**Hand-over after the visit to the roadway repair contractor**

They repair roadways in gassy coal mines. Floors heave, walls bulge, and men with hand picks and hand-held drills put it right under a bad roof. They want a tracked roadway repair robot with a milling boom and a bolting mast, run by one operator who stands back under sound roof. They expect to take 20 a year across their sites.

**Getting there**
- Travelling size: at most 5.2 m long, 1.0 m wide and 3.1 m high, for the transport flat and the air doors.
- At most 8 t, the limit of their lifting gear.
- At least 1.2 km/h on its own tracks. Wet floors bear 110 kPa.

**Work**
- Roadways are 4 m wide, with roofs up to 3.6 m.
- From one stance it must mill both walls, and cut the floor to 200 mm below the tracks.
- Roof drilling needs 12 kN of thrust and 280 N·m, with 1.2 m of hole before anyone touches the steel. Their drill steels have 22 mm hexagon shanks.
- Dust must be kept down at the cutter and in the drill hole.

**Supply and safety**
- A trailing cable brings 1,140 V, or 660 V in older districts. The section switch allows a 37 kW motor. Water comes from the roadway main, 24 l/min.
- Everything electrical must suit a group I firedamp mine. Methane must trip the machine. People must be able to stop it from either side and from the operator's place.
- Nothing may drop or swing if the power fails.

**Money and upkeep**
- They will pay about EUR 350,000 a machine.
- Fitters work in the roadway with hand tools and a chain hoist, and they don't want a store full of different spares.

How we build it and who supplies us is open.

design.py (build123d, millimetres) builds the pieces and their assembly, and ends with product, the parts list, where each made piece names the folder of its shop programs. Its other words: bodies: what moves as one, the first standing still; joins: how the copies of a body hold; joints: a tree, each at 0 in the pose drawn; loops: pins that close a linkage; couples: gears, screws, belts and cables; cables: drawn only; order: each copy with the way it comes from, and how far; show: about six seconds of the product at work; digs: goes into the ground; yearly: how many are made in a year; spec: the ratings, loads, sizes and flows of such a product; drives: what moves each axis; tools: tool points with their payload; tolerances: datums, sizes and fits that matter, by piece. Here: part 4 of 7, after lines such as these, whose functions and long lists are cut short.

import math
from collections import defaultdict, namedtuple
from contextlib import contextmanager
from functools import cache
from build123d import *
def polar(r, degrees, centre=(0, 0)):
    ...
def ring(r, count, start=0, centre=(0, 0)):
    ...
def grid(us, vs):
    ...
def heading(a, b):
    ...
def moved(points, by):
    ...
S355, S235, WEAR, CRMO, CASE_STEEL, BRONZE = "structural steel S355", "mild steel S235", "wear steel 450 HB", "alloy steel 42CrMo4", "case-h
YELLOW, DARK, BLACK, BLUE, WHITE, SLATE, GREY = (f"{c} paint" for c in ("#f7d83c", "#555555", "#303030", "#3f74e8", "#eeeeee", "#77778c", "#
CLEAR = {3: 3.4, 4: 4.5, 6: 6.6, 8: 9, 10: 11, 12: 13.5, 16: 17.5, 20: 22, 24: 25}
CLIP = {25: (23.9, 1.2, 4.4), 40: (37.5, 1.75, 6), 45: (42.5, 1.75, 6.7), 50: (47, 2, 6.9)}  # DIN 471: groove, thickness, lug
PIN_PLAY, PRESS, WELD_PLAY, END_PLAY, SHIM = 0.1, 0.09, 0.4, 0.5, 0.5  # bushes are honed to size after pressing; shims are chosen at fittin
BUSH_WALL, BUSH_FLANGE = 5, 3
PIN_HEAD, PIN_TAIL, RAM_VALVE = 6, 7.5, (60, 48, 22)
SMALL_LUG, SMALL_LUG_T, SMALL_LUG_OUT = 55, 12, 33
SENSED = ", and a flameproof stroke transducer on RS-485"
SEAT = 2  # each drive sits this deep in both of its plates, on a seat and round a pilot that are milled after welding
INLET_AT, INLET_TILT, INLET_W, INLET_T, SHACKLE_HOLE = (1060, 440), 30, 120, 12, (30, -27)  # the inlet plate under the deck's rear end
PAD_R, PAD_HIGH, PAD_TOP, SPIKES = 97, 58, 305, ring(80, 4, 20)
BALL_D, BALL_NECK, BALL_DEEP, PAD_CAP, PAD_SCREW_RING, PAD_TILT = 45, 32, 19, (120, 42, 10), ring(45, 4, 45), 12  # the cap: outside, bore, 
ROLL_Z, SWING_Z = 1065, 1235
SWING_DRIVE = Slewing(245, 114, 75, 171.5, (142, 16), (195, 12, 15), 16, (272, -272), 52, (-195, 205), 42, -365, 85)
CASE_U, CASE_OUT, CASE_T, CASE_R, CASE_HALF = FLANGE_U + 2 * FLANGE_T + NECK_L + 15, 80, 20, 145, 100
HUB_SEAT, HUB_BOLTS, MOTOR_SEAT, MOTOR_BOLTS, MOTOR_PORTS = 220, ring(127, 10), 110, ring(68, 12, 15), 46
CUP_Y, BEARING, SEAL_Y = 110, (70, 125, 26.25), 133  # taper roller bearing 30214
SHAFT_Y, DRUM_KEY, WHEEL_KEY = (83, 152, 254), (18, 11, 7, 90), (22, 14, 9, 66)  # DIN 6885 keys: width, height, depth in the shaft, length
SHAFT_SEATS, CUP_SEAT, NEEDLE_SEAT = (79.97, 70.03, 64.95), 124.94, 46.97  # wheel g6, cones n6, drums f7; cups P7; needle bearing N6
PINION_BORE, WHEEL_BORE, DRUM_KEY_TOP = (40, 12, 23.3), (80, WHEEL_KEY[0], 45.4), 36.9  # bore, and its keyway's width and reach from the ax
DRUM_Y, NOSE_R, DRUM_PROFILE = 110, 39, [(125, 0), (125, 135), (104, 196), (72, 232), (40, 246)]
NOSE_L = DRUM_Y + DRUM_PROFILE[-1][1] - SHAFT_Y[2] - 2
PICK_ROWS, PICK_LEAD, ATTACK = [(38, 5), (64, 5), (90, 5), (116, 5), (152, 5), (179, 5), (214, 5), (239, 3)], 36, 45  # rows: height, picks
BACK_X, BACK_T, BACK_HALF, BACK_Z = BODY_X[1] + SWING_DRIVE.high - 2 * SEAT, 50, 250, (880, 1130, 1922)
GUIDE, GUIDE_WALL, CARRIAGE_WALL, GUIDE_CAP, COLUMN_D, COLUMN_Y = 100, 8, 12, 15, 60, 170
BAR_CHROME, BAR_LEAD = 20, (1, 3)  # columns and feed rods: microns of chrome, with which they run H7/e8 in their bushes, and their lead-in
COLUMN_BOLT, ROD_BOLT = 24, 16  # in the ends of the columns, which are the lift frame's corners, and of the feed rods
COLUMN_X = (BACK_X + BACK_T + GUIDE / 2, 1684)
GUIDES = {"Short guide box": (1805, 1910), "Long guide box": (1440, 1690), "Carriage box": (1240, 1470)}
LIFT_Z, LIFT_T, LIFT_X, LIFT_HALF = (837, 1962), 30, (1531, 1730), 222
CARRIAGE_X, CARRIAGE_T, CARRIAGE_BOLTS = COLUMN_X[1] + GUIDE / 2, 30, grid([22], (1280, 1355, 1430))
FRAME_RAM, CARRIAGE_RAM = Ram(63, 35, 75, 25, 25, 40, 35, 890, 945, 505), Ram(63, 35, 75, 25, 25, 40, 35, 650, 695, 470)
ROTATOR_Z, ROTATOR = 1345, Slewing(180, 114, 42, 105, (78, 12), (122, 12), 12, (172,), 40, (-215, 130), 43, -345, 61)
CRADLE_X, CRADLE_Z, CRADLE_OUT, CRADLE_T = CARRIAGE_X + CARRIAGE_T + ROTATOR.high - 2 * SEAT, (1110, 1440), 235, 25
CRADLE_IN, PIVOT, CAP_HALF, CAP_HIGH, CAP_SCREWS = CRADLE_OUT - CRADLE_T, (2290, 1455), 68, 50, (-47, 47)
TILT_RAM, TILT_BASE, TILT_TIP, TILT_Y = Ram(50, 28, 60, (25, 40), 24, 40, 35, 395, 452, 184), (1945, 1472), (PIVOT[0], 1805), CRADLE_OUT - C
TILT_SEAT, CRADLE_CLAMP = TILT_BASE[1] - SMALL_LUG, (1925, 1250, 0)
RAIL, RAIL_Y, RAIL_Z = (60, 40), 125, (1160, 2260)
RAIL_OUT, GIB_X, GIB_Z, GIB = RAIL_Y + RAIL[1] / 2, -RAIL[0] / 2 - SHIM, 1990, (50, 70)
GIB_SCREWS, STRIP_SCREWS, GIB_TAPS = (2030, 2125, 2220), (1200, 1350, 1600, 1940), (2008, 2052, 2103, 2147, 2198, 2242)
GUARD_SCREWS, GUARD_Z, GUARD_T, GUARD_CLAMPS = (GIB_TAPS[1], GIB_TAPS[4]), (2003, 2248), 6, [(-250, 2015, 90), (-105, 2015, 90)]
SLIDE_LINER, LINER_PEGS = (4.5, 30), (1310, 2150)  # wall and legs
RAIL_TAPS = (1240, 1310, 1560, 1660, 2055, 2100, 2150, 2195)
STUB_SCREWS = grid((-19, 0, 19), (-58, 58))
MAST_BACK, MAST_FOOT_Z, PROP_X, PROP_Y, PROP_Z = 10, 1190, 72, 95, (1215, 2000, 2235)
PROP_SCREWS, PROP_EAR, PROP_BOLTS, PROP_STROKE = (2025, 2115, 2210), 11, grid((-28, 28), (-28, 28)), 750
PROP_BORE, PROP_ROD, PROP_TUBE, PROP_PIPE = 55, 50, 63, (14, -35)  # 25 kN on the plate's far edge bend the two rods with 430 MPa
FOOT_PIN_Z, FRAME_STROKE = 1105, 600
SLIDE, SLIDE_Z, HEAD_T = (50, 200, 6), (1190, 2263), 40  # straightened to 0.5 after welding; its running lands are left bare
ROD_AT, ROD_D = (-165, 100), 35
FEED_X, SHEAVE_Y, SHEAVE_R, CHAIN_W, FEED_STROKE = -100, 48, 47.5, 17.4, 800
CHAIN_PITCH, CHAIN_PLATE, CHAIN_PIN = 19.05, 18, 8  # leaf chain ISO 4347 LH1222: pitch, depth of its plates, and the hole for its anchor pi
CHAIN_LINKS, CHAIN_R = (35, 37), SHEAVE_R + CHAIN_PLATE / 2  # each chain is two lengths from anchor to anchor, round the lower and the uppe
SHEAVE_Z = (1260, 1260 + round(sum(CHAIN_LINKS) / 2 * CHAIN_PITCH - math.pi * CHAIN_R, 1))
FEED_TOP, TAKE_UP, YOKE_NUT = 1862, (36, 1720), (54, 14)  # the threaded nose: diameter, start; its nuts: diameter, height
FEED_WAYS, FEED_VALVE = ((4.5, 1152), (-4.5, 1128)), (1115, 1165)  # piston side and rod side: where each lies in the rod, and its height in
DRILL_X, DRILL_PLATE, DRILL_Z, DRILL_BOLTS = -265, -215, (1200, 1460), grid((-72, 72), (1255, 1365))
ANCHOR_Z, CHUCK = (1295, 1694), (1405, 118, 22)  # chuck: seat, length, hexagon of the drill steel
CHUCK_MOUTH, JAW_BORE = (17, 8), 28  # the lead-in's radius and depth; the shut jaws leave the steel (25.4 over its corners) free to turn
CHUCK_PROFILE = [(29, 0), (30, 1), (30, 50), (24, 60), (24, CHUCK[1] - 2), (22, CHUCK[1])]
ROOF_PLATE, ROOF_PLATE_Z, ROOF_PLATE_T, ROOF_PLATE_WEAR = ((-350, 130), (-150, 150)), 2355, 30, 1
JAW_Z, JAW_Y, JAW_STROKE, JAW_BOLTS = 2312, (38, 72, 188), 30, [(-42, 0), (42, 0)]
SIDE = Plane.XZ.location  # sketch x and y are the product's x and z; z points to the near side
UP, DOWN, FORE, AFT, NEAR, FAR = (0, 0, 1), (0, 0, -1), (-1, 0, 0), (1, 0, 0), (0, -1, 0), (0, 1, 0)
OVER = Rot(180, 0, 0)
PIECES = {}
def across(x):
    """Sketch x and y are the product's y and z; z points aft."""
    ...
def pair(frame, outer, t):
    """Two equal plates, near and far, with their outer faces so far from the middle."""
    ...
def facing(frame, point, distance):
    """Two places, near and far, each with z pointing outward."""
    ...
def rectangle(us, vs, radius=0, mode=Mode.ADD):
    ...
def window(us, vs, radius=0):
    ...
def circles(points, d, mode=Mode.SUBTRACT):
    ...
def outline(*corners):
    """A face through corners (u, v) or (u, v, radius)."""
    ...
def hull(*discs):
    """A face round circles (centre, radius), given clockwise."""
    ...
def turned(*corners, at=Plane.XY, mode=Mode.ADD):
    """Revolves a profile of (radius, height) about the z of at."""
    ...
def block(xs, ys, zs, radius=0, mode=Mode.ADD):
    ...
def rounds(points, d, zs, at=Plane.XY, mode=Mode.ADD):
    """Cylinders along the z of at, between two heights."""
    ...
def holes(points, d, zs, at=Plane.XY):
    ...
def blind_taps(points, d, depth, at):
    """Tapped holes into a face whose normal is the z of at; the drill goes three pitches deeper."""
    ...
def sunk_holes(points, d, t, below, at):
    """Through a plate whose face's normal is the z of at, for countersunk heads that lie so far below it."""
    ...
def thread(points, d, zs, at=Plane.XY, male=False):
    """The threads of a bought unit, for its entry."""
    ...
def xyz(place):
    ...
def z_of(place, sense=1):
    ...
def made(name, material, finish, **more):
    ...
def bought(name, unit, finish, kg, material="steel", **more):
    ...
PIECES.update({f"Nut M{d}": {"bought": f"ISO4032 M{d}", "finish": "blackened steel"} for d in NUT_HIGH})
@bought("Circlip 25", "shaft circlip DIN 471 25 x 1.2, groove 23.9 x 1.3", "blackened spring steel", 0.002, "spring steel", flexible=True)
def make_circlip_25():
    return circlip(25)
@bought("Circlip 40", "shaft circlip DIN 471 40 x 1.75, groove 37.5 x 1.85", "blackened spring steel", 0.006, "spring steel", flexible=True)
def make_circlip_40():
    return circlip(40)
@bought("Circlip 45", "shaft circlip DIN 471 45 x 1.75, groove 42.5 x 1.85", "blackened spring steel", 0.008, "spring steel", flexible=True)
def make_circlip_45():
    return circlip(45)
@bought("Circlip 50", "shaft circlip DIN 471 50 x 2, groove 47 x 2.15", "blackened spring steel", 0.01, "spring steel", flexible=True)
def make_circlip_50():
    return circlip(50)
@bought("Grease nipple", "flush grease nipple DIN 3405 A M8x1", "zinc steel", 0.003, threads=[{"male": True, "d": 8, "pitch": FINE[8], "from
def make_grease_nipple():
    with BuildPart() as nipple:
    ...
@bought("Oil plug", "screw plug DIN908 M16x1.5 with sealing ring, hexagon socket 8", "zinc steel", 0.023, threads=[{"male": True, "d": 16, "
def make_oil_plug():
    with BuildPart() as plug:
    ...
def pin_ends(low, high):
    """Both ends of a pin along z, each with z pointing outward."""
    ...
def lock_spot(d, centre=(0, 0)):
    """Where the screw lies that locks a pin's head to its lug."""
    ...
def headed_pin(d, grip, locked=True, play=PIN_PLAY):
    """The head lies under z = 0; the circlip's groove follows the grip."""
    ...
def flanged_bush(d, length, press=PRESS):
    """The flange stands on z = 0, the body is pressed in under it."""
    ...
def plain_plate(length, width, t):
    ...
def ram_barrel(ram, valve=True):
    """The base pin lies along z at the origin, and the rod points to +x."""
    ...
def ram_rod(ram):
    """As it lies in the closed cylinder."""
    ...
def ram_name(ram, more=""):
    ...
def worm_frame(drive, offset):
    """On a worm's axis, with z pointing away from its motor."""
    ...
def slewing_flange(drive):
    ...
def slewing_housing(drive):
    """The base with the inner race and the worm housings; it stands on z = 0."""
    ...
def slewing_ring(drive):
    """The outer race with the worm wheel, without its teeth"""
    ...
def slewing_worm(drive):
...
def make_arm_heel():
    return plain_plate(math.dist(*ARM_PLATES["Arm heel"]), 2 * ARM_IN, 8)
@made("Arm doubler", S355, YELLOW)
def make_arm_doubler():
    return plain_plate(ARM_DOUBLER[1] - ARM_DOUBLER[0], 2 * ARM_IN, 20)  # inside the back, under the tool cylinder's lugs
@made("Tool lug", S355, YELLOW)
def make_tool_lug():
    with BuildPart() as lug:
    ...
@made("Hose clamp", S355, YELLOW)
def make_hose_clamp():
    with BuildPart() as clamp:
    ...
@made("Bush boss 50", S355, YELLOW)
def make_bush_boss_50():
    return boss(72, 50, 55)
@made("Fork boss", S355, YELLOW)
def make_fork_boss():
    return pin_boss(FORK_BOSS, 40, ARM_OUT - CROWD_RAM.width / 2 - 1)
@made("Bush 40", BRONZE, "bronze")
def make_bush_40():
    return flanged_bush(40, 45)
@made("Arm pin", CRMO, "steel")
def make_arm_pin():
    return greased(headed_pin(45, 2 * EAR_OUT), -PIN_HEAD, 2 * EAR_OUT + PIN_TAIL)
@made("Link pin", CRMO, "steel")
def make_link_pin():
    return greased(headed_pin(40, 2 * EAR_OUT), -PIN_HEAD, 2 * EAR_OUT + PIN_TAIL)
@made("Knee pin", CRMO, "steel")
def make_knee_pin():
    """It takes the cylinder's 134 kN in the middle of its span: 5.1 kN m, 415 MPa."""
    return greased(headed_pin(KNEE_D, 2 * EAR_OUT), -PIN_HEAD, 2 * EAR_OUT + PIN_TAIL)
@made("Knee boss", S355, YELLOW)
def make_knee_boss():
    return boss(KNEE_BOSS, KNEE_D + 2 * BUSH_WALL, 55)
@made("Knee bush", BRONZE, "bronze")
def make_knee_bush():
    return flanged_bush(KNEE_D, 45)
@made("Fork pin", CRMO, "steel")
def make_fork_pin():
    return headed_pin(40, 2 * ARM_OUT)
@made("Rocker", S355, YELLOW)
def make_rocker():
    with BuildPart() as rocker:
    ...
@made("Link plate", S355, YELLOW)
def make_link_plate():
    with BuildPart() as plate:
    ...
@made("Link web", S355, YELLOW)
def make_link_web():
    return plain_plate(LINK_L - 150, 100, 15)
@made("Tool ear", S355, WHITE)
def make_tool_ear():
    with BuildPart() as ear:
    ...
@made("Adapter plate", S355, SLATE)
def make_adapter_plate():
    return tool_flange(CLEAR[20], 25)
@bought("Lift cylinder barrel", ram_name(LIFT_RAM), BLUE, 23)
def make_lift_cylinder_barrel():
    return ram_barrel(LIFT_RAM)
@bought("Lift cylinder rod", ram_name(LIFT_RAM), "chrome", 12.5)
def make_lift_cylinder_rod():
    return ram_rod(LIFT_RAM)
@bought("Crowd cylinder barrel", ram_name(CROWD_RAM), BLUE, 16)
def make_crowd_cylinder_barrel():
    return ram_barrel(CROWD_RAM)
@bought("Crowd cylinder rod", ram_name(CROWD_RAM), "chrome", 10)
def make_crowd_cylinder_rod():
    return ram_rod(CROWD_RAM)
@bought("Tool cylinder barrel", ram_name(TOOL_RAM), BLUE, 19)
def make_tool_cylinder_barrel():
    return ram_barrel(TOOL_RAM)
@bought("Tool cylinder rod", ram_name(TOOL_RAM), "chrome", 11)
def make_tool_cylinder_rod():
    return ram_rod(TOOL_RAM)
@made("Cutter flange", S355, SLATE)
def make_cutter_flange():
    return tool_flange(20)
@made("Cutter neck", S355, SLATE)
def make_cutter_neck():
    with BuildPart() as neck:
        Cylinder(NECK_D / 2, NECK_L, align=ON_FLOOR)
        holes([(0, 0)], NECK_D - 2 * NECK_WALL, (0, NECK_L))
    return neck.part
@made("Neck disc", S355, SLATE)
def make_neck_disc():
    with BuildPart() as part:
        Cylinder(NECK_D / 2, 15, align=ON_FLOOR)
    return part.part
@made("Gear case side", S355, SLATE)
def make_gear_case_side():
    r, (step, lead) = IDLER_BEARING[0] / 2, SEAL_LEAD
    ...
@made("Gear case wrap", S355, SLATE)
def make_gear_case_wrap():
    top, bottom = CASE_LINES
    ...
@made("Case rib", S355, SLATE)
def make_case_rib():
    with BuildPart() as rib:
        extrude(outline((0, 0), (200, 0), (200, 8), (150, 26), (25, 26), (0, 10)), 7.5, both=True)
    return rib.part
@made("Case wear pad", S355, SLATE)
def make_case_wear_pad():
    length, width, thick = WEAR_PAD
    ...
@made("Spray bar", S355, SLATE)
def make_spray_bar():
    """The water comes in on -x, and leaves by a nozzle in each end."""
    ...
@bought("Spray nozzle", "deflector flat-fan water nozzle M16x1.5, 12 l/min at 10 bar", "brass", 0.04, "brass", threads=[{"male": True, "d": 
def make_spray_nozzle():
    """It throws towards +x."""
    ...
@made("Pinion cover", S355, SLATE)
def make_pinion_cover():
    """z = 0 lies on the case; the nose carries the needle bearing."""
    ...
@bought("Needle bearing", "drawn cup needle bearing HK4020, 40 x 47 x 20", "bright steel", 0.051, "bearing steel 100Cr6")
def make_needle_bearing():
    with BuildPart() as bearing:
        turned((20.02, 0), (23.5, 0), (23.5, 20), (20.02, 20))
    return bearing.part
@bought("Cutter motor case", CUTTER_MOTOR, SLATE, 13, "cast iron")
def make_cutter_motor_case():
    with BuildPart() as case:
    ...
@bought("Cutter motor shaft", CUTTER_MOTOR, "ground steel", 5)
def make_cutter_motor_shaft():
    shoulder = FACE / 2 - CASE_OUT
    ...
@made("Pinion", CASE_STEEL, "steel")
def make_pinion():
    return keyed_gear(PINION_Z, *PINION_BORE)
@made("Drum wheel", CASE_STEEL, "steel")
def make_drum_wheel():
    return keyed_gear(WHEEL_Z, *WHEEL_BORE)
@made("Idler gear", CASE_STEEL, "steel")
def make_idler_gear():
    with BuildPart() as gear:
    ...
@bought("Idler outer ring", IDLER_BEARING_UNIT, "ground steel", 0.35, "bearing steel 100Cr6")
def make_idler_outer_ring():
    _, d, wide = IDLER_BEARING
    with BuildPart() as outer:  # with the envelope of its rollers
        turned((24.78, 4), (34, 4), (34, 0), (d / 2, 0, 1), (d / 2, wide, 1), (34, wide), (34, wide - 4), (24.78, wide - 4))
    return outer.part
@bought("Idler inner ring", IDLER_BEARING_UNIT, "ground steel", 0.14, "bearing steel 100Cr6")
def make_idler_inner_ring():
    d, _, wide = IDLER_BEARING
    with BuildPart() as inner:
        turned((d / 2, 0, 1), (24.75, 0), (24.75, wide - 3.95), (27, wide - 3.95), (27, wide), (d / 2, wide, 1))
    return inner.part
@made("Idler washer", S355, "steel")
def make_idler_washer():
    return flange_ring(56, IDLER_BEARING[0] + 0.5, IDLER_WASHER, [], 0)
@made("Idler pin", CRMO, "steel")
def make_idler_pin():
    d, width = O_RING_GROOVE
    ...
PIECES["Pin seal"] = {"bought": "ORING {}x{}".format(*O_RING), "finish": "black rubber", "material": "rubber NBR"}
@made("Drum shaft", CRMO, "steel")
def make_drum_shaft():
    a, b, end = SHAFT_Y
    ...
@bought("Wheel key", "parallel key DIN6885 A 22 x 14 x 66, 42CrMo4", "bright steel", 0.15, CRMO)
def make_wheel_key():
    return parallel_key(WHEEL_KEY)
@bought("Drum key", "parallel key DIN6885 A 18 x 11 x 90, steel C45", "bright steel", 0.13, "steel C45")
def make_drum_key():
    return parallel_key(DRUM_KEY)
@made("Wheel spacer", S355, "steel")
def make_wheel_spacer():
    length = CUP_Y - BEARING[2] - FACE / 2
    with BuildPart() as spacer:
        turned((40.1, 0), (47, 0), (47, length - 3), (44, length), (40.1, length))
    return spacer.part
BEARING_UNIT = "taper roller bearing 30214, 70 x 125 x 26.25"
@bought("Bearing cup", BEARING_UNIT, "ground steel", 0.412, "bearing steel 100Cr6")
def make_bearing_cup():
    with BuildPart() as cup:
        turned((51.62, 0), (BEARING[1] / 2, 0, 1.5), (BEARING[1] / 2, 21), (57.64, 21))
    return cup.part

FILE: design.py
@bought("Bearing cone", BEARING_UNIT, "ground steel", 0.838, "bearing steel 100Cr6")
def make_bearing_cone():
    with BuildPart() as cone:  # with the envelope of its rollers
        turned((BEARING[0] / 2, 2.25), (43, 2.25), (43, 4), (52.72, 4), (57.3, 20), (48.5, 23), (48.5, BEARING[2]), (BEARING[0] / 2, BEARING[2], 2))
    return cone.part


@bought("Shaft seal", "cassette shaft seal 70 x 100 x 10 for mud and grit, with its own running sleeve and greased labyrinth, nbr", "black rubber", 0.05, "rubber NBR")
def make_shaft_seal():
    with BuildPart() as seal:
        turned((35, 0), (38, 0), (38, 7), (47, 7), (47, 0), (50, 0), (50, 10), (35, 10))
    return seal.part


@made("Bearing hub", S355, SLATE)
def make_bearing_hub():
    """z = 0 lies on the shim."""
    cup, seal = CUP_Y - CASE_OUT - SHIM, SEAL_Y - CASE_OUT - SHIM
    with BuildPart() as hub:
        turned((BEARING[1] / 2 + 1, -18), (HUB_SEAT / 2 - 1, -18), (HUB_SEAT / 2 - 0.04, -17), (HUB_SEAT / 2 - 0.04, 0), (142, 0), (142, 13), (141, 14), (80, 14), (80, seal + 11), (79, seal + 12),
               (51, seal + 12), (50, seal + 11), (50, seal), (45, seal), (45, cup + 3), (54, cup + 3), (54, cup), (CUP_SEAT / 2, cup), (CUP_SEAT / 2, -17))
        holes(HUB_BOLTS, CLEAR[12], (0, 14))
    return hub.part


@made("Hub shim", "steel DC01", "steel")
def make_hub_shim():
    return flange_ring(284, HUB_SEAT + 1, SHIM, HUB_BOLTS, CLEAR[12])  # sets the taper bearings


@bought("Lock washer", "wedge-locking washer pair for M16, 17 x 25.4 x 3.4", "zinc steel", 0.007)
def make_lock_washer():
    return flange_ring(25.4, 17, 3.4, [], 0)


@made("Drum", S355, GREY)
def make_drum():
    seat, end, top = SHAFT_Y[1] - DRUM_Y, SHAFT_Y[2] + 2 - DRUM_Y, DRUM_PROFILE[-1][1]
    with BuildPart() as drum:
        turned(*DRUM_PROFILE, (NOSE_R, top), (NOSE_R, end), (32.5, end), (32.5, seat), (84, seat), (84, 0))
        block((-DRUM_KEY_TOP, DRUM_KEY_TOP), (-DRUM_KEY[0] / 2, DRUM_KEY[0] / 2), (seat, end), mode=Mode.SUBTRACT)
    return drum.part


@made("Drum ring", S355, GREY)
def make_drum_ring():
    with BuildPart() as part:
        with BuildSketch():
            Circle(186)
            Circle(DRUM_PROFILE[0][0] + WELD_PLAY / 2, mode=Mode.SUBTRACT)
            with PolarLocations(160, 18):
                RectangleRounded(22, 32, 4, mode=Mode.SUBTRACT)
        extrude(amount=12)
    return part.part


@made("Drum nose", S355, GREY)
def make_drum_nose():
    with BuildPart() as nose:
        turned((CLEAR[16] / 2, 0), (NOSE_R - 1.5, 0), (NOSE_R - 0.5, 1), (NOSE_R - 0.5, NOSE_L - 2), (NOSE_R - 3, NOSE_L), (16, NOSE_L), (16, NOSE_L - 20), (CLEAR[16] / 2, NOSE_L - 20))
    return nose.part


PICK_SEAT = Pos(8, 0, 38) * Rot(0, 90 - ATTACK, 0)


@bought("Pick holder", "weld-on pick holder for 20 mm round shanks", GREY, 0.5, "forged steel")
def make_pick_holder():
    """It stands on z = 0 and cuts towards +x."""
    with BuildPart() as holder:
        extrude(PICK_SEAT * Pos(0, 0, -34) * outline((-19, -10), (-11, -18), (19, -18), (19, 18), (-11, 18), (-19, 10)), 34)
        extrude(SIDE * outline((-26, 0), (22, 0), (20, 24), (-20, 24)), 16, both=True)
        holes([(0, 0)], 20.2, (-34, 0), PICK_SEAT)
    return holder.part


@bought("Pick", "round-shank cutting pick, 20 mm shank with retaining sleeve, carbide tip", "bright steel", 0.25)
def make_pick():
    with BuildPart() as pick:
        turned((0, -32), (9, -32), (10.1, -30), (10.1, 0), (18, 0), (18, 6), (13, 12), (8, 36), (5.5, 36), (5.5, 40), (0.5, 47), (0, 47))
    return pick.part


# ================================================================ lift

SWING_UNIT = "twin-worm gearbox slewing drive, ball race 343, 85:1, with lip seals and two orbital hydraulic motors 160 cm3"
ROTATOR_UNIT = "worm gearbox slewing drive, ball race 210, 61:1, with lip seals and orbital hydraulic motor 160 cm3"


@bought("Swing housing", SWING_UNIT, BLUE, 50, "ductile iron", threads=encoder_thread(SWING_DRIVE))
def make_swing_housing():
    return slewing_housing(SWING_DRIVE)


@bought("Swing ring", SWING_UNIT, BLUE, 42, threads=slewing_threads(SWING_DRIVE))
def make_swing_ring():
    return slewing_ring(SWING_DRIVE)


@bought("Swing worm", SWING_UNIT, "ground steel", 10)
def make_swing_worm():
    return slewing_worm(SWING_DRIVE)


@bought("Swing motor", SWING_UNIT, BLUE, 4, "cast iron")
def make_swing_motor():
    return orbital_motor(SWING_DRIVE)


@bought("Rotator housing", ROTATOR_UNIT, BLUE, 36, "ductile iron", threads=encoder_thread(ROTATOR))
def make_rotator_housing():
    with BuildPart() as housing:
        add(slewing_housing(ROTATOR))
        for z in (ROTATOR.high - 16, ROTATOR.high - 45):  # the seams of its cover ring and of the ring's seal
            turned((ROTATOR.r - 2, z - 3), (ROTATOR.r + 1, z - 3), (ROTATOR.r + 1, z), (ROTATOR.r - 2, z), mode=Mode.SUBTRACT)
    return housing.part


@bought("Rotator ring", ROTATOR_UNIT, BLUE, 20, threads=slewing_threads(ROTATOR))
def make_rotator_ring():
    return slewing_ring(ROTATOR)


@bought("Rotator worm", ROTATOR_UNIT, "ground steel", 5)
def make_rotator_worm():
    return slewing_worm(ROTATOR)


@bought("Rotator motor", ROTATOR_UNIT, BLUE, 3, "cast iron")
def make_rotator_motor():
    return orbital_motor(ROTATOR)


@made("Lift back plate", S355, YELLOW)
def make_lift_back_plate():
    low, knee, top = BACK_Z
    with BuildPart() as plate:
        with BuildSketch():
            add(outline((-70, low, 30), (70, low, 30), (BACK_HALF, knee, 60), (BACK_HALF, top), (-BACK_HALF, top), (-BACK_HALF, knee, 60)))
            circles([(0, SWING_Z)], 2 * SWING_DRIVE.bore)
            circles(ring(*SWING_DRIVE.out, (0, SWING_Z)), CLEAR[16])
        extrude(amount=BACK_T)
        drive_seat(SWING_DRIVE, Pos(0, SWING_Z) * OVER, True)
    return plate.part


def guide_box(name, wall=GUIDE_WALL):
    low, high = GUIDES[name]
    return box_section(GUIDE, GUIDE, wall, high - low - 2 * GUIDE_CAP)


@made("Short guide box", S355, DARK)
def make_short_guide_box():
    return guide_box("Short guide box")


@made("Long guide box", S355, DARK)
def make_long_guide_box():
    return guide_box("Long guide box")


@made("Carriage box", S355, DARK)
def make_carriage_box():
    with BuildPart() as box:
        add(guide_box("Carriage box", CARRIAGE_WALL))
        holes(moved(CARRIAGE_BOLTS, (0, -GUIDES["Carriage box"][0] - GUIDE_CAP)), 12, (GUIDE / 2 - CARRIAGE_WALL - 3, GUIDE), Plane.YZ)
    return box.part


@made("Guide cap", S355, WHITE)
def make_guide_cap():
    with BuildPart() as cap:
        with BuildSketch():
            RectangleRounded(GUIDE, GUIDE, 10)
            circles([(0, 0)], COLUMN_D + 2 * BUSH_WALL)
        extrude(amount=-GUIDE_CAP)
    return cap.part


@bought("Column bush", "self-lubricating flanged guide bush 60 x 70 x 33, bronze with graphite plugs, with wiper lip", "bronze", 0.31, BRONZE)
def make_column_bush():
    return flanged_bush(COLUMN_D, 30)  # its bore is sized to H7 after pressing


def tapped_bar(d, length, bolt):
    """Induction-hardened, ground and hard-chromed; each end has a lead-in for the bushes' wiper lips."""
    r, (step, lead) = (d - PIN_PLAY) / 2, BAR_LEAD
    with BuildPart() as bar:
        turned((0, 0), (r - step, 0), (r, lead), (r, length - lead), (r - step, length), (0, length))
        for end in (Pos(0, 0, length), OVER):
            blind_taps([(0, 0)], bolt, 2 * bolt, end)
    return bar.part


@made("Column", CRMO, "chrome")
def make_column():
    return tapped_bar(COLUMN_D, LIFT_Z[1] - LIFT_Z[0], COLUMN_BOLT)


def lift_plate(notch):
    with BuildPart() as plate:
        with BuildSketch():
            rectangle(LIFT_X, (-LIFT_HALF, LIFT_HALF), 45)
            window(*notch, 25)
            for side in (-1, 1):  # the waist between the columns
                circles([(sum(COLUMN_X) / 2, side * (LIFT_HALF + 22))], 70)
            circles(grid(COLUMN_X, (-COLUMN_Y, COLUMN_Y)), CLEAR[COLUMN_BOLT])
        extrude(amount=LIFT_T)
    return plate.part


@made("Lift top plate", S355, YELLOW)
def make_lift_top_plate():
    return lift_plate(((1635, 1800), (-65, 65)))


@made("Lift bottom plate", S355, YELLOW)
def make_lift_bottom_plate():
    return lift_plate(((1450, 1622), (-62, 62)))


@made("Small lug", S355, YELLOW)
def make_small_lug():
    with BuildPart() as lug:
        extrude(hull(((-40, -SMALL_LUG), 0), ((0, 0), 28), ((40, -SMALL_LUG), 0)), SMALL_LUG_T)
        holes([(0, 0)], 25, (0, SMALL_LUG_T))
    return lug.part


@made("Small pin", CRMO, "steel")
def make_small_pin():
    return headed_pin(25, 2 * SMALL_LUG_OUT, False)


@made("Carriage plate", S355, YELLOW)
def make_carriage_plate():
    (low, high), wide = GUIDES["Carriage box"], COLUMN_Y + GUIDE / 2
    half = [(120, 1160, 30), (wide, low), (wide, high), (100, high + 20, 20), (100, 1635, 25)]
    with BuildPart() as plate:
        with BuildSketch():
            add(outline(*half, *[(-c[0], *c[1:]) for c in half[::-1]]))
            circles([(side * (COLUMN_Y + u), z) for side in (-1, 1) for u, z in CARRIAGE_BOLTS], CLEAR[12])
            circles(ring(*ROTATOR.base, 0, (0, ROTATOR_Z)), 12)
        extrude(amount=CARRIAGE_T)
        drive_seat(ROTATOR, Pos(0, ROTATOR_Z, CARRIAGE_T))
    return plate.part


@bought("Frame cylinder barrel", ram_name(FRAME_RAM), BLUE, 17)
def make_frame_cylinder_barrel():
    return ram_barrel(FRAME_RAM)


@bought("Frame cylinder rod", ram_name(FRAME_RAM), "chrome", 7)
def make_frame_cylinder_rod():
    return ram_rod(FRAME_RAM)


@bought("Carriage cylinder barrel", ram_name(CARRIAGE_RAM), BLUE, 9)
def make_carriage_cylinder_barrel():
    return ram_barrel(CARRIAGE_RAM)


@bought("Carriage cylinder rod", ram_name(CARRIAGE_RAM), "chrome", 5.5)
def make_carriage_cylinder_rod():
    return ram_rod(CARRIAGE_RAM)


# ================================================================ cradle

@made("Cradle base", S355, YELLOW)
def make_cradle_base():
    with BuildPart() as base:
        with BuildSketch():
            rectangle((-CRADLE_OUT, CRADLE_OUT), [z - ROTATOR_Z for z in CRADLE_Z])
            Circle(152)
            Circle(ROTATOR.bore, mode=Mode.SUBTRACT)
            circles(ring(*ROTATOR.out), CLEAR[12])
        extrude(amount=CRADLE_T)
        drive_seat(ROTATOR, OVER, True)
    return base.part


@made("Cradle cheek", S355, YELLOW)
def make_cradle_cheek():
    """About the pivot."""
    front, low, seat = CRADLE_X + CRADLE_T - PIVOT[0], CRADLE_Z[0] - PIVOT[1], TILT_SEAT - 15 - PIVOT[1]
    with BuildPart() as cheek:
        with BuildSketch():
            add(outline((front, low), (-185, low, 60), (40, -150, 260), (CAP_HALF, 0), (-CAP_HALF, 0), (-140, -88, 110), (-290, -88, 32), (-290, seat), (front, seat)))
            add(outline((-326, -155, 14), (-100, -155, 16), (-200, -265, 14), (-326, -265, 14)), mode=Mode.SUBTRACT)
            circles([(0, 0)], 50)
        extrude(amount=CRADLE_T)
        blind_taps([(u, -CRADLE_T / 2) for u in CAP_SCREWS], 12, 24, Rot(-90, 0, 0))
    return cheek.part


@made("Bearing cap", S355, YELLOW)
def make_bearing_cap():
    with BuildPart() as cap:
        with BuildSketch():
            rectangle((-CAP_HALF, CAP_HALF), (0, CAP_HIGH))
            circles([(0, 0)], 50)
        extrude(amount=CRADLE_T)
        holes([(u, -CRADLE_T / 2) for u in CAP_SCREWS], CLEAR[12], (0, CAP_HIGH), Rot(-90, 0, 0))
    return cap.part


@bought("Trunnion bush", "self-lubricating flanged bush 40 x 50 x 28, bronze with graphite plugs", "bronze", 0.19, BRONZE)
def make_trunnion_bush():
    return flanged_bush(40, CRADLE_T, press=0.04)


@made("Tilt seat", S355, YELLOW)
def make_tilt_seat():
    return plain_plate(94, 2 * SMALL_LUG_OUT + 12, 15)


@bought("Tilt cylinder barrel", ram_name(TILT_RAM, SENSED), BLUE, 4.5)
def make_tilt_cylinder_barrel():
    with BuildPart() as barrel:
        add(ram_barrel(TILT_RAM, False))
        block((170, 245), (-66, -26), (-22, 22))  # the load-holding valve and its pipes
        rounds([(-40, 0)], 10, (70, 350), Plane.YZ)
        rounds([(70, 0), (350, 0)], 12, (27, 46), SIDE)
    return barrel.part


@bought("Tilt cylinder rod", ram_name(TILT_RAM, SENSED), "chrome", 2.6)
def make_tilt_cylinder_rod():
    r, half = TILT_RAM.pin[1] / 2, TILT_RAM.width / 2
    with BuildPart() as rod:
        add(ram_rod(TILT_RAM))
        turned((0, -half), (r + 2, -half), (r, 2 - half), (0, 2 - half), at=Pos(TILT_RAM.closed, 0), mode=Mode.SUBTRACT)  # clears the stub's fillet
    return rod.part


# ================================================================ mast

@made("Mast rail", S355, DARK)
def make_mast_rail():
    with BuildPart() as rail:
        block((-RAIL[0] / 2, RAIL[0] / 2), (-RAIL[1] / 2, RAIL[1] / 2), RAIL_Z)
        holes([p for z in (PIVOT[1], TILT_TIP[1]) for p in moved(STUB_SCREWS, (0, z))], 10, (-RAIL[1], RAIL[1]), SIDE)
        holes(grid([0], RAIL_TAPS), 12, (-RAIL[1], RAIL[1]), SIDE)
        blind_taps(grid([0], GIB_SCREWS + STRIP_SCREWS), 10, 24, Plane((-RAIL[0] / 2, 0, 0), x_dir=NEAR, z_dir=FORE))
    return rail.part


@made("Mast back", S355, WHITE)
def make_mast_back():
    with BuildPart() as back:
        with BuildSketch():
            rectangle((-130, 130), (MAST_FOOT_Z, PROP_Z[2]))
            circles(grid((47 - PROP_Y, PROP_Y - 47), PROP_SCREWS), 10)
        extrude(amount=MAST_BACK)
    return back.part


@made("Mast foot", S355, WHITE)
def make_mast_foot():
    with BuildPart() as foot:
        with BuildSketch():
            add(outline((x := RAIL[0] / 2 + MAST_BACK, -135), (PROP_X + 52, -135, 20), (PROP_X + 52, 135, 20), (x, 135)))
            window((x - 10, PROP_X + 32), (-32, 32), 8)
            circles(grid([PROP_X], (-PROP_Y, PROP_Y)), CLEAR[16])
        extrude(amount=PROP_Z[0] - MAST_FOOT_Z)
    return foot.part


@made("Mast foot lug", S355, WHITE)
def make_mast_foot_lug():
    high = MAST_FOOT_Z - FOOT_PIN_Z
    with BuildPart() as lug:
        extrude(hull(((36, high), 0), ((0, 0), 32), ((-30, high), 0)), 15)
        holes([(0, 0)], 25, (0, 15))
    return lug.part


@made("Mast foot pin", CRMO, "steel")
def make_mast_foot_pin():
    return headed_pin(25, 94, False)


@made("Gib shim", "steel DC01", "steel")
def make_gib_shim():
    with BuildPart() as shim:
        with BuildSketch():
            rectangle((-RAIL[1] / 2, RAIL[1] / 2), RAIL_Z)
            circles(grid([0], GIB_SCREWS + STRIP_SCREWS), CLEAR[10])
        extrude(amount=SHIM)
    return shim.part


@made("Gib", S355, WHITE)
def make_gib():
    """About its screws' line and middle; it overhangs the slide on -y."""
    middle = GIB_SCREWS[1]
    with BuildPart() as gib:
        block((-GIB[0], 0), (RAIL[1] / 2 - GIB[1], RAIL[1] / 2), (GIB_Z - middle, RAIL_Z[1] - middle))
        holes([(0, z - middle) for z in GIB_SCREWS], CLEAR[10], (-GIB[0], 0), Plane.YZ)
        blind_taps([(-GIB[0] / 2, z - middle) for z in GIB_TAPS], 8, 16, Pos(0, RAIL[1] / 2) * Rot(-90, 0, 0))
    return gib.part


@made("Gib strip", S355, WHITE)
def make_gib_strip():
    with BuildPart() as gib:
        with BuildSketch():
            rectangle((RAIL[1] / 2 - GIB[1], RAIL[1] / 2), (RAIL_Z[0], GIB_Z - 2))
            circles(grid([0], STRIP_SCREWS), CLEAR[10])
        extrude(amount=10)
    return gib.part


@made("Drill guard", S235, WHITE)
def make_drill_guard():
    with BuildPart() as guard:
        with BuildSketch():
            rectangle((-336, GIB_X), GUARD_Z, 12)
            circles(grid([GIB_X - GIB[0] / 2], GUARD_SCREWS), CLEAR[8])
        extrude(amount=GUARD_T)
    return guard.part


@made("Stub plate", S355, YELLOW)
def make_stub_plate():
    with BuildPart() as plate:
        with BuildSketch():
            RectangleRounded(RAIL[0], 152, 4)
            circles([(0, 0)], 30 + WELD_PLAY)
            circles(STUB_SCREWS, CLEAR[10])
        extrude(amount=20)
    return plate.part


@made("Trunnion", S355, "steel")
def make_trunnion():
    """z = 0 lies on the rail."""
    shoulder, end, r = CRADLE_IN - BUSH_FLANGE - END_PLAY - RAIL_OUT, CRADLE_OUT - RAIL_OUT, (40 - PIN_PLAY) / 2
    with BuildPart() as stub:
        turned((0, 2), (15, 2), (15, 20), (27, 20), (27, shoulder), (r, shoulder), (r, end - 1), (r - 1, end), (0, end))
    return stub.part


@made("Tilt stub", S355, "steel")
def make_tilt_stub():
    """The cylinder's 41 kN give 135 MPa at the fillet and 155 at the root."""
    shoulder, (groove, t, _), r = TILT_Y - TILT_RAM.width / 2 - END_PLAY - RAIL_OUT, CLIP[TILT_RAM.pin[1]], (TILT_RAM.pin[1] - PIN_PLAY) / 2
    start = shoulder + TILT_RAM.width + 2 * END_PLAY
    with BuildPart() as stub:
        turned((0, 2), (15, 2), (15, 20), (27, 20), (27, shoulder), (r, shoulder, 2), (r, start), (groove / 2, start), (groove / 2, start + t + 0.1), (r, start + t + 0.1), (r, start + 5), (r - 1, start + 6), (0, start + 6))
    return stub.part


PROP_UNIT = f"guided hydraulic cylinder {PROP_BORE}/{PROP_ROD} x {PROP_STROKE} with guide head, tempered 42CrMo4 rod, rod flange, pipe to the rod side{SENSED}"
SLIDE_UNIT = f"hydraulic cylinder 50/30 x 600, 210 bar, with base eye, tapped rod, a load-holding cartridge in its base{SENSED}"
FEED_UNIT = f"chain feed hydraulic cylinder 50/30 x 400, 210 bar, fed through two ways in its rod, with two pairs of trunnions, the upper on a threaded take-up{SENSED}"


@bought("Prop barrel", PROP_UNIT, WHITE, 11, threads=thread([(0, 0)], 16, (PROP_Z[0], PROP_Z[0] + 28)))
def make_prop_barrel():
    """Its ear lies on -y."""
    (low, head, top), back = PROP_Z, RAIL[0] / 2 + MAST_BACK - PROP_X
    with BuildPart() as barrel:
        rounds([(0, 0)], PROP_TUBE, (low, head))
        rounds([PROP_PIPE], 10, (low + 30, head + 10))
        block((PROP_PIPE[0] - 9, PROP_PIPE[0] + 12), (PROP_PIPE[1] - 8, -24), (low + 25, low + 45))
        block((back, -back), (back, -back), (head, top), 10)
        block((back, back + PROP_EAR), (-60, -10), (head, top))
        holes([(0, 0)], PROP_BORE, (low + 40, low + 70 + PROP_STROKE))
        holes([(0, 0)], PROP_ROD + 0.1, (low + 40, top))
        holes([(0, 0)], 16, (low, low + 28))
        holes([(0, 0)], 8, (low, low + 40))
        holes(grid([-47], PROP_SCREWS), CLEAR[10], (back, back + PROP_EAR), Plane.YZ)
    return barrel.part


@bought("Left prop barrel", PROP_UNIT, WHITE, 11, threads=thread([(0, 0)], 16, (PROP_Z[0], PROP_Z[0] + 28)))
def make_left_prop_barrel():
    with BuildPart() as barrel:
        add(mirror(make_prop_barrel(), Plane.XZ, mode=Mode.PRIVATE))
    return barrel.part


@bought("Prop rod", PROP_UNIT, "chrome", 17.5, threads=thread(PROP_BOLTS, 12, (ROOF_PLATE_Z, ROOF_PLATE_Z - 20)))
def make_prop_rod():
    low, top, piston = PROP_Z[0] + 40, ROOF_PLATE_Z, PROP_BORE / 2 - 0.05
    with BuildPart() as rod:
        turned((0, low), (piston, low), (piston, low + 30), (PROP_ROD / 2, low + 30), (PROP_ROD / 2, top - 5), (0, top - 5))
        block((-40, 40), (-40, 40), (top - 20, top), 10)
        holes(PROP_BOLTS, 12, (top - 20, top))
    return rod.part


@bought("Prop valve", "load-holding valve block with an M16 hollow stud, relief set to 53 bar", BLUE, 1.4, threads=thread([(0, 0)], 16, (20, 48), male=True))
def make_prop_valve():
    with BuildPart() as valve:
        block((-27, 27), (-27, 27), (-58, 0), 4)
        rounds([(0, 0)], 16, (0, 48))
        holes([(0, 0)], 8, (-15, 48))  # the piston side's oil
        holes(grid((-14, 14), (-15, -45)), 10, (22, 27), Plane.YZ)  # the sockets of its cartridges and plugs
    return valve.part


@bought("Slide cylinder barrel", SLIDE_UNIT, WHITE, 13)
def make_slide_cylinder_barrel():
    with BuildPart() as barrel:
        rounds([(0, 0)], 58, (FOOT_PIN_Z + 30, 2220))
        rounds([(0, FOOT_PIN_Z)], 50, (-31, 31), SIDE)
        block((-18, 18), (-20, 20), (FOOT_PIN_Z, FOOT_PIN_Z + 35))
        holes([(0, FOOT_PIN_Z)], 25, (-31, 31), SIDE)
        holes([(0, 0)], 50, (2130 - FRAME_STROKE, 2160))
        holes([(0, 0)], 30.1, (2160, 2220))
    return barrel.part


@bought("Slide cylinder rod", SLIDE_UNIT, "chrome", 4.3, threads=thread([(0, 0)], 16, (SLIDE_Z[1], SLIDE_Z[1] - 30)))
def make_slide_cylinder_rod():
    low, top = 2130 - FRAME_STROKE, SLIDE_Z[1]
    with BuildPart() as rod:
        turned((0, low), (24.95, low), (24.95, low + 30), (15, low + 30), (15, top), (8, top), (8, top - 30), (0, top - 30))
    return rod.part


@made("Feed slide", S355, WHITE)
def make_feed_slide():
    return box_section(*SLIDE, SLIDE_Z[1] - SLIDE_Z[0])


@made("Slide liner", "acetal (POM)", "black plastic")
def make_slide_liner():
    """A channel round one edge of the slide, with 0.5 of play all round. Its back lies on the rail at y = 0."""
    with BuildPart() as channel:
        extrude(Pos(0, 0, MAST_FOOT_Z) * outline(*liner_section()), RAIL_Z[1] - MAST_FOOT_Z)
        holes(grid([0], LINER_PEGS), 12.5, (0, SLIDE_LINER[0]), SIDE)
    return channel.part


def liner_section():
    (wall, leg), half = SLIDE_LINER, RAIL[0] / 2
    return [(-half, 0), (-half, -leg), (wall - half, -leg), (wall - half, -wall), (half - wall, -wall), (half - wall, -leg), (half, -leg), (half, 0)]


PIECES["Liner peg"] = {"bought": "ISO4026 M12x40", "finish": "blackened steel"}


def make_liner_peg():  # set with threadlocker, 3.5 into the liner's hole
    with BuildPart() as peg:
        turned((0, -40), (4, -40), (6, -38), (6, 0), (0, 0))
        with BuildSketch():
            RegularPolygon(3, 6, major_radius=False)
        extrude(amount=-8, mode=Mode.SUBTRACT)
    return peg.part


def feed_end_holes():
    circles(grid([ROD_AT[0]], (-ROD_AT[1], ROD_AT[1])), CLEAR[16])


@made("Feed head", S355, DARK)
def make_feed_head():
    half = [(ROD_AT[0] - 28, 135, 15), (RAIL[0] / 2, 135, 15), (RAIL[0] / 2, 48, 10), (PROP_X + 35, 48, 20)]
    with BuildPart() as head:
        with BuildSketch():
            add(outline(*half, *[(u, -v, r) for u, v, r in half[::-1]]))
            feed_end_holes()
            circles([(PROP_X, 0)], CLEAR[16])
        extrude(amount=HEAD_T)
    return head.part


@made("Feed foot", S355, WHITE)
def make_feed_foot():
    half = [(ROD_AT[0] - 28, 130, 15), (ROD_AT[0] + 70, 130, 15), (ROD_AT[0] + 70, 72, 10), (RAIL[0] / 2 - 1, 72, 0)]
    with BuildPart() as foot:
        with BuildSketch():
            add(outline(*half, *[(u, -v, r) for u, v, r in half[::-1]]))
            feed_end_holes()
            circles([(FEED_X, 0)], CLEAR[20])
        extrude(amount=25)
    return foot.part


@made("Feed rod", CRMO, "chrome")
def make_feed_rod():
    return tapped_bar(ROD_D, SLIDE_Z[1] - SLIDE_Z[0], ROD_BOLT)


def chain_anchor(reach):
    """A fork round each chain's strand, which runs at x = 0, drilled for the chain's anchor pin."""
    with BuildPart() as anchor:
        with BuildSketch():
            rectangle((-reach, 10), (-SHEAVE_Y - 20, SHEAVE_Y + 20))
            for y in (-SHEAVE_Y, SHEAVE_Y):
                window((-CHAIN_PLATE / 2 - 0.3, 20), (y - CHAIN_W / 2 - 0.2, y + CHAIN_W / 2 + 0.2))
        extrude(amount=20)
        for side in (-1, 1):
            holes([(0, 10)], CHAIN_PIN, (side * (SHEAVE_Y - 20), side * (SHEAVE_Y + 20)), SIDE)
    return anchor.part


@made("Frame anchor", S355, WHITE)
def make_frame_anchor():
    return chain_anchor(-SLIDE[0] / 2 - FEED_X - CHAIN_R)


@made("Drill anchor", S355, WHITE)
def make_drill_anchor():
    return chain_anchor(FEED_X - CHAIN_R - DRILL_PLATE - 15)


def sheave_trunnions(z):
    clip, (groove, t, _) = SHEAVE_Y + 12.5, CLIP[25]
    block((-29, 29), (12.3 - SHEAVE_Y, SHEAVE_Y - 12.3), (z - 25, z + 25))
    for place in facing(SIDE, (0, z), 0):
        turned((0, 30), (12.47, 30), (12.47, clip), (groove / 2, clip), (groove / 2, clip + t + 0.1), (12.47, clip + t + 0.1), (12.47, clip + 5), (0, clip + 5), at=place)


@bought("Feed cylinder barrel", FEED_UNIT, WHITE, 6.5, threads=[{"male": True, "d": TAKE_UP[0], "pitch": 1.5, "from": [0, 0, TAKE_UP[1]], "to": [0, 0, FEED_TOP - 26]}])
def make_feed_cylinder_barrel():
    low, (nose, start) = SHEAVE_Z[0] - 50, TAKE_UP
    with BuildPart() as barrel:
        rounds([(0, 0)], 58, (low, start))
        rounds([(0, 0)], nose, (start, FEED_TOP - 10))
        block((-29, -SLIDE[0] / 2 - FEED_X - 0.3), (-34, 34), (FEED_TOP - 26, FEED_TOP), 8)  # the slipper runs on the slide
        sheave_trunnions(SHEAVE_Z[0])
        holes([(0, 0)], 50, (low + 60, low + 90 + FEED_STROKE / 2))
        holes([(0, 0)], 30.1, (low, low + 60))
    return barrel.part


@bought("Sheave yoke", FEED_UNIT, WHITE, 1.5)
def make_sheave_yoke():
    """Its two nuts move it up by as much as 25, which takes 50 of wear out of the matched pair of chains."""
    with BuildPart() as yoke:
        sheave_trunnions(0)
        holes([(0, 0)], TAKE_UP[0] + 0.2, (-25, 25))
    return yoke.part


@bought("Yoke nut", FEED_UNIT, "blackened steel", 0.13, threads=[{"male": False, "d": TAKE_UP[0], "pitch": 1.5, "from": [0, 0, 0], "to": [0, 0, YOKE_NUT[1]]}])
def make_yoke_nut():
    with BuildPart() as nut:
        with BuildSketch():
            Circle(YOKE_NUT[0] / 2)
            Circle(TAKE_UP[0] / 2, mode=Mode.SUBTRACT)
            with PolarLocations(YOKE_NUT[0] / 2, 4, 45):
                Rectangle(5, 6, mode=Mode.SUBTRACT)
        extrude(amount=YOKE_NUT[1])
    return nut.part


@bought("Feed cylinder rod", FEED_UNIT, "chrome", 3, threads=thread([(0, 0)], 20, (FEED_VALVE[0] - 23, FEED_VALVE[0] + 4), male=True))
def make_feed_cylinder_rod():
    end, low, top = FEED_VALVE[0] - 23, SLIDE_Z[0], SHEAVE_Z[0] + 40 + FEED_STROKE / 2
    with BuildPart() as rod:
        turned((0, end), (9, end), (10, end + 1), (10, low), (15, low), (15, top - 30), (24.95, top - 30), (24.95, top), (0, top))
        for (x, inlet), outlet in zip(FEED_WAYS, (top, top - 34)):  # one way ends over the piston, the other under it
            holes([(x, 0)], 5, (inlet - 3, min(outlet + 3, top)))
            holes([(0, z) for z in (inlet, outlet) if z < top], 4, (x, 4 * x), Plane.YZ)
    return rod.part


@bought("Feed valve", "double load-holding valve in a two-way banjo block, bore 20, with three O-rings, 210 bar", BLUE, 1.2)
def make_feed_valve():
    with BuildPart() as valve:
        block((-30, 30), (-30, 30), FEED_VALVE, 4)
        holes([(0, 0)], 20.05, FEED_VALVE)
        for _, z in FEED_WAYS:
            holes([(0, 0)], 26, (z - 4, z + 4))
            holes([(0, z)], 7, (-30, 0), SIDE)
    return valve.part


@bought("Chain sheave", "leaf chain sheave D95 on a sealed needle bearing, 25 mm bore", BLACK, 1.3)
def make_chain_sheave():
    half = [(12.5, 12), (SHEAVE_R + 8, 12), (SHEAVE_R + 8, CHAIN_W / 2 + 0.5), (SHEAVE_R, CHAIN_W / 2 + 0.5)]
    with BuildPart() as sheave:
        turned(*half, *[(r, -z) for r, z in half[::-1]])
    return sheave.part


@bought("Feed chain", "leaf chain LH1222, 19.05 pitch, 48.9 kN, lengths of 35 and 37 pitches with two 7.94 anchor pins", BLACK, 2)
def make_feed_chain():
    r, run = CHAIN_R, SHEAVE_Z[1] - SHEAVE_Z[0]
    straight, bent = round(run / CHAIN_PITCH), round(math.pi * r / CHAIN_PITCH)
    with BuildPart() as chain:
        with BuildSketch():
            add(hull(((0, 0), r + 5), ((0, run), r + 5)))
            circles(grid((-r, r), [run * k / straight for k in range(straight + 1)])
                    + [polar(r, sense * 180 * k / bent, (0, v)) for sense, v in ((-1, 0), (1, run)) for k in range(1, bent)], CHAIN_PLATE - 0.4, Mode.ADD)
            add(hull(((0, 0), SHEAVE_R + 0.05), ((0, run), SHEAVE_R + 0.05)), mode=Mode.SUBTRACT)
        extrude(amount=CHAIN_W / 2, both=True)
    return chain.part


@made("Drill plate", S355, WHITE)
def make_drill_plate():
    with BuildPart() as plate:
        with BuildSketch():
            rectangle((-120, 120), DRILL_Z, 8)
            circles(DRILL_BOLTS, 12)
        extrude(amount=15)
    return plate.part


@made("Drill guide", S355, WHITE)
def make_drill_guide():
    with BuildPart() as guide:
        with BuildSketch():
            rectangle((DRILL_PLATE + 15, ROD_AT[0] + 35), (-ROD_AT[1] - 34, ROD_AT[1] + 34), 8)
            window((ROD_AT[0] + 12, 0), (-ROD_AT[1] + 33, ROD_AT[1] - 33), 8)
            window((FEED_X - SHEAVE_R - CHAIN_PLATE - 4.5, 0), (-SHEAVE_Y - 14, SHEAVE_Y + 14), 5)  # chains and sheaves pass
            circles(grid([ROD_AT[0]], (-ROD_AT[1], ROD_AT[1])), ROD_D + 2 * BUSH_WALL)
        extrude(amount=-20)
    return guide.part

@bought("Rod bush", "self-lubricating flanged guide bush 35 x 45 x 33, bronze with graphite plugs, with wiper lip", "bronze", 0.2, BRONZE)
def make_rod_bush():
    return flanged_bush(ROD_D, 30)  # its bore is sized to H7 after pressing


DRILL_UNIT = "rotary drill head: orbital hydraulic motor 160 cm3, 320 Nm, 500 rpm, thrust bearings and water swivel"


@bought("Drill case", DRILL_UNIT, "#a8a8c8 paint", 16, "cast iron")
def make_drill_case():
    wall, top = DRILL_PLATE - DRILL_X, CHUCK[0] - 6
    with BuildPart() as case:
        turned((0, 1060), (42, 1060), (46, 1064), (46, 1130), (42, 1130), (42, 1150), (46, 1150), (46, 1215), (48, 1230), (48, 1385), (40, top), (0, top))
        block((wall - 12, wall), (-90, 90), (1235, 1385))
        block((0, wall), (-30, 30), (1235, 1385))
        block((-30, 30), (0, 76), (1075, 1125), 4)  # the ports face down
        turned((0, 1140), (30, 1140), (30, 1300), (20.05, 1300), (20.05, top), (0, top), mode=Mode.SUBTRACT)
        holes(DRILL_BOLTS, CLEAR[12], (wall - 12, wall), Plane.YZ)
    return case.part


@bought("Drill spindle", DRILL_UNIT, "ground steel", 4.5)
def make_drill_spindle():
    with BuildPart() as spindle:
        turned((0, 1140.2), (29.8, 1140.2), (29.8, 1299.8), (20, 1299.8), (20, CHUCK[0]), (0, CHUCK[0]))
        with BuildSketch(Plane.XY.offset(CHUCK[0])):
            RegularPolygon(CHUCK[2] / 2, 6, major_radius=False)
        extrude(amount=30)
    return spindle.part


@made("Chuck", CRMO, "blackened steel")
def make_chuck():
    """Takes a 22 mm hexagon drill steel, 80 deep."""
    with BuildPart() as chuck:
        turned((0, 0), *CHUCK_PROFILE, (0, CHUCK[1]))
        with BuildSketch():
            RegularPolygon(CHUCK[2] / 2 + 0.15, 6, major_radius=False)
        extrude(amount=CHUCK[1], mode=Mode.SUBTRACT)
        turned((0, CHUCK[1] - CHUCK_MOUTH[1]), (CHUCK[2] / 2, CHUCK[1] - CHUCK_MOUTH[1]), (CHUCK_MOUTH[0], CHUCK[1]), (0, CHUCK[1]), mode=Mode.SUBTRACT)
        holes([(0, 15)], 8, (10, 31), SIDE)
    return chuck.part

PIECES["Set screw"] = {"bought": "ISO4026 M8x16", "finish": "blackened steel"}


def make_set_screw():  # it lies under the chuck's surface, so that nothing catches on it
    with BuildPart() as screw:
        turned((0, -16), (3.4, -16), (4, -15.4), (4, 0), (0, 0))
        with BuildSketch():
            RegularPolygon(2, 6, major_radius=False)
        extrude(amount=-5, mode=Mode.SUBTRACT)
    return screw.part


@made("Roof plate", S355, BLACK)
def make_roof_plate():
    with BuildPart() as plate:
        with BuildSketch():
            rectangle(*ROOF_PLATE, 20)
            circles([(DRILL_X, 0)], 84)
            window((ROOF_PLATE[0][0] - 10, DRILL_X), (-26, 26))
            circles([p for side in (-1, 1) for p in moved(JAW_BOLTS, (DRILL_X, side * 110))], 10)
        extrude(amount=ROOF_PLATE_T)
        sunk_holes([p for y in (-PROP_Y, PROP_Y) for p in moved(PROP_BOLTS, (PROP_X, y))], 12, ROOF_PLATE_T, ROOF_PLATE_WEAR, Pos(0, 0, ROOF_PLATE_T))
    return plate.part


JAW_UNIT = "compact hydraulic cylinder 32/20 x 30 with mounting foot and non-rotating rod, 160 bar"


@bought("Jaw cylinder barrel", JAW_UNIT, WHITE, 2.6)
def make_jaw_cylinder_barrel():
    """z points away from the drill line, y up to the roof plate."""
    top = ROOF_PLATE_Z - JAW_Z
    with BuildPart() as barrel:
        turned((10.05, JAW_Y[1] + 4), (30, JAW_Y[1] + 4), (30, JAW_Y[2] - 3), (27, JAW_Y[2]), (0, JAW_Y[2]), (0, 165), (16, 165), (16, 150 - JAW_STROKE), (10.05, 150 - JAW_STROKE))
        block((-22, 22), (20, top), (88, 132))
        block((-55, 55), (top - 10, top), (88, 132))
        rounds([(170, 0)], 18, (-44, -20), Plane((0, 0, 0), x_dir=UP, z_dir=AFT))
        holes([(u, -110) for u, _ in JAW_BOLTS], CLEAR[10], (top - 10, top), Rot(-90, 0, 0))
    return barrel.part


@bought("Jaw cylinder rod", JAW_UNIT, "chrome", 0.3, threads=thread([(0, 0)], 10, (JAW_Y[1], JAW_Y[1] - 12), male=True))
def make_jaw_cylinder_rod():
    with BuildPart() as rod:
        turned((0, JAW_Y[1] - 12), (5, JAW_Y[1] - 12), (5, JAW_Y[1]), (10, JAW_Y[1]), (10, 150), (15.95, 150), (15.95, 165), (0, 165))
    return rod.part


@made("Guide jaw", WEAR, "steel")
def make_guide_jaw():
    """y points away from the drill line."""
    with BuildPart() as jaw:
        with BuildSketch():
            add(outline((-28, JAW_Y[1]), (-28, JAW_Y[0] - 6), (-20, JAW_Y[0] - 6), (-10, JAW_Y[0]), (10, JAW_Y[0]), (20, JAW_Y[0] - 6), (28, JAW_Y[0] - 6), (28, JAW_Y[1])))
            circles([(0, JAW_STROKE)], JAW_BORE)
        extrude(amount=20)
        blind_taps([(0, -10)], 10, 15, Pos(0, JAW_Y[1]) * Rot(-90, 0, 0))
    return jaw.part


# ================================================================ assembly

PLACES, BODIES = defaultdict(list), defaultdict(list)
JOINS, JOINTS, LOOPS, COUPLES, DRIVES, CABLES, ORDER = [], [], [], [], [], [], []
BARRELS, DRIVE_BASES = {}, {}  # the place of each pinned cylinder and of each slewing drive
OPEN = [ORDER]  # the step lists that are being filled, the innermost last
SCREWS = {"Bolt": "ISO4017", "Cap screw": "ISO4762", "Button screw": "ISO7380", "Sunk screw": "ISO10642"}  # 10.9 or better, set with threadlocker, which also seals them where they reach oil


def lay(body, name, places):
    """Gives copies of a piece their places on a body."""
    names = []
    for k, place in enumerate(places if isinstance(places, list) else [places]):
        PLACES[name].append(place)
        names.append(f"{name}-{len(PLACES[name])}")
        BODIES[body if isinstance(body, str) else body[k]].append(names[-1])
    return names


def put(names, way, travel=300, **more):
    OPEN[-1].append({"put": names, **({"from": list(way), "travel": travel} if way else {}), **more})


def join(names, others, kind):
    """Joins each copy to each entry of others: one copy, or a list with one for each."""
    for other in [others] if isinstance(others, str) else others:
        JOINS.extend([name, other if isinstance(other, str) else other[k], kind] for k, name in enumerate(names))


def fit(body, name, places, way=None, weld=(), press=(), **more):
    """Lays copies and puts them in. way: where they come from; 1 or -1 for along or against each one's own z."""
    names = lay(body, name, places)
    if way in (1, -1):
        ways = defaultdict(list)
        for copy, place in zip(names, PLACES[name][-len(names):]):
            ways[tuple(z_of(place, way))].append(copy)
        for own, copies in ways.items():
            put(copies, own, **more)
    else:
        put(names, way, **more)
    join(names, weld, "weld")
    join(names, press, "press")
    return names if isinstance(places, list) else names[0]


def screw(body, kind, d, length, frames, points, z=0, travel=None, path=None):
    """Screws whose heads bear at height z of each frame."""
    name = f"{kind} M{d}x{length}"
    PIECES[name] = {"bought": f"{SCREWS[kind]} M{d}x{length}", "finish": "blackened steel"}
    places = [frame * Pos(*p, z) for frame in (frames if isinstance(frames, list) else [frames]) for p in points]
    return fit(body, name, places, path=path) if path else fit(body, name, places, 1, travel=travel or length + 5)


@contextmanager
def bench(name, way=None, **more):
    """What is fitted inside is built aside, and then put on as one."""
    OPEN.append([])
    yield
    steps = OPEN.pop()
    OPEN[-1].append({"group": name, "steps": steps})
    put([f"@{name}"], way, **more)


def joint(name, kind, on, moves, place, span=None, sense=1, **more):
    """A hinge about, or a slide along, the z of place."""
    JOINTS.append({"name": name, "type": kind, "on": on, "moves": moves, "at": xyz(place), "axis": z_of(place, sense), **({"range": list(span)} if span else {}), **more})


def drive(name, by, rated, peak, speed, brake=True):
    """A cylinder's torque is that at its shortest lever."""
    DRIVES.append({"joint": name, "by": by, "rated": rated, "peak": peak, "speed": speed, "brake": brake})


def pin(body, name, d, grip, frame, point, reach=(), nipples=False, turn=0):
    """A headed pin from the near side, and its circlip on the far side. reach: the way out from beside its hole."""
    face = frame * Pos(*point, grip / 2) * Rot(0, 0, turn)
    place = face * OVER
    fit(body, name, place, path=[[0, -grip - 8, 0], *reach])
    if d > 25:
        screw(body, "Button screw", 8, 20, face, lock_spot(d), PIN_HEAD)
    fit(body, f"Circlip {d}", place * Pos(0, 0, grip + END_PLAY + 0.05), 1, travel=15)
    if nipples:
        fit(body, "Grease nipple", [place * end for end in pin_ends(-PIN_HEAD, grip + PIN_TAIL)], 1, travel=15)


def small_lugs(body, plate, point, turn, way, frame=SIDE):
    fit(body, "Small lug", pair(frame * Pos(*point) * Rot(0, 0, turn), SMALL_LUG_OUT, SMALL_LUG_T), way, weld=plate)


def bushed(body, boss_name, bush_name, plates, frame, point, outer):
    """A boss welded into each of two plates; gives the step that presses their bushes in."""
    places = facing(frame, point, outer - BUSH_FLANGE)
    bosses = fit(body, boss_name, places, 1, weld=[plates])
    return lambda: fit(body, bush_name, places, 1, press=[bosses])


def cylinder(name, ram, on, base, moves, tip, way, frame=SIDE, **more):
    """A cylinder pinned between two bodies; gives its barrel and rod."""
    key, place, out = name.lower(), frame * Pos(*base) * Rot(0, 0, heading(base, tip)), math.dist(base, tip) - ram.closed
    parts = lay(f"{key} barrel", f"{name} barrel", place) + lay(f"{key} rod", f"{name} rod", place * Pos(out, 0, 0))
    put(parts, way, **more)
    BARRELS[name] = place
    joint(f"{key} swing", "hinge", on, f"{key} barrel", place)
    joint(f"{key} stroke", "slide", f"{key} barrel", f"{key} rod", place * Pos(ram.end, 0, 0) * Rot(0, 90, 0), (round(-out, 2), round(ram.stroke - out, 2)))
    LOOPS.append({"between": [f"{key} rod", moves], "at": xyz(frame * Pos(*tip)), "axis": z_of(frame)})
    return parts


def slewing_drive(name, piece, size, on, moves, frame, span, bolt_length, rated, peak):
    """Bolts a slewing drive to a body and declares its axis, worms and drive."""
    frame = DRIVE_BASES[name] = frame * Pos(0, 0, -SEAT)
    frames = [frame * worm_frame(size, offset) for offset in size.worms]
    bodies = [f"{name} worm {k + 1}" for k in range(len(frames))]
    housing, out = lay(on, f"{piece} housing", frame), lay(moves, f"{piece} ring", frame)
    motors, worms = lay(on, f"{piece} motor", frames), lay(bodies, f"{piece} worm", frames)
    with bench(f"{name} drive", z_of(frame)):
        put(housing + out + motors + worms, None)
        if on != "chassis":  # the slew's encoder is in the rotary union, on the body
            fit(on, "Worm encoder", frame * encoder_seat(size), 1, travel=20)
        else:
            fit(on, "Oil plug", frame * encoder_seat(size), 1, travel=20)
    screw(on, "Bolt", size.bolt, bolt_length, frame, ring(*size.base), slewing_flange(size))
    joint(name, "hinge", on, moves, frame * Pos(0, 0, size.high * 0.6), span)
    for body, worm, place in zip(bodies, worms, frames):
        joint(body, "hinge", on, body, place)
        COUPLES.append({"follows": body, "drive": name, "ratio": size.ratio, "between": [worm, out[0]], "unit": True})
    drive(name, [motors[0], worms[0]], rated, peak, 9)


def jack_pad(jack, place):
    """It swivels on the rod's ball, to lie on uneven rock."""
    body = f"{jack} pad"
    with bench(body, z_of(place)):
        pad = fit(body, "Jack pad", place)
        fit(body, "Pad spike", [place * Pos(*p, PAD_HIGH) for p in SPIKES], 1, weld=pad)
    for half in (place * Rot(0, 0, turn) for turn in (0, 180)):
        fit(body, "Pad cap", half, z_of(half * Rot(-90, 0, 0)), travel=70)
    screw(body, "Bolt", 8, 20, place * OVER, PAD_SCREW_RING, travel=21)
    joint(body, "ball", jack, body, place * Pos(0, 0, BALL_DEEP), (-PAD_TILT, PAD_TILT), slack=True)


INLET = across(INLET_AT[0]) * Pos(0, INLET_AT[1]) * Rot(INLET_TILT, 0, 0)
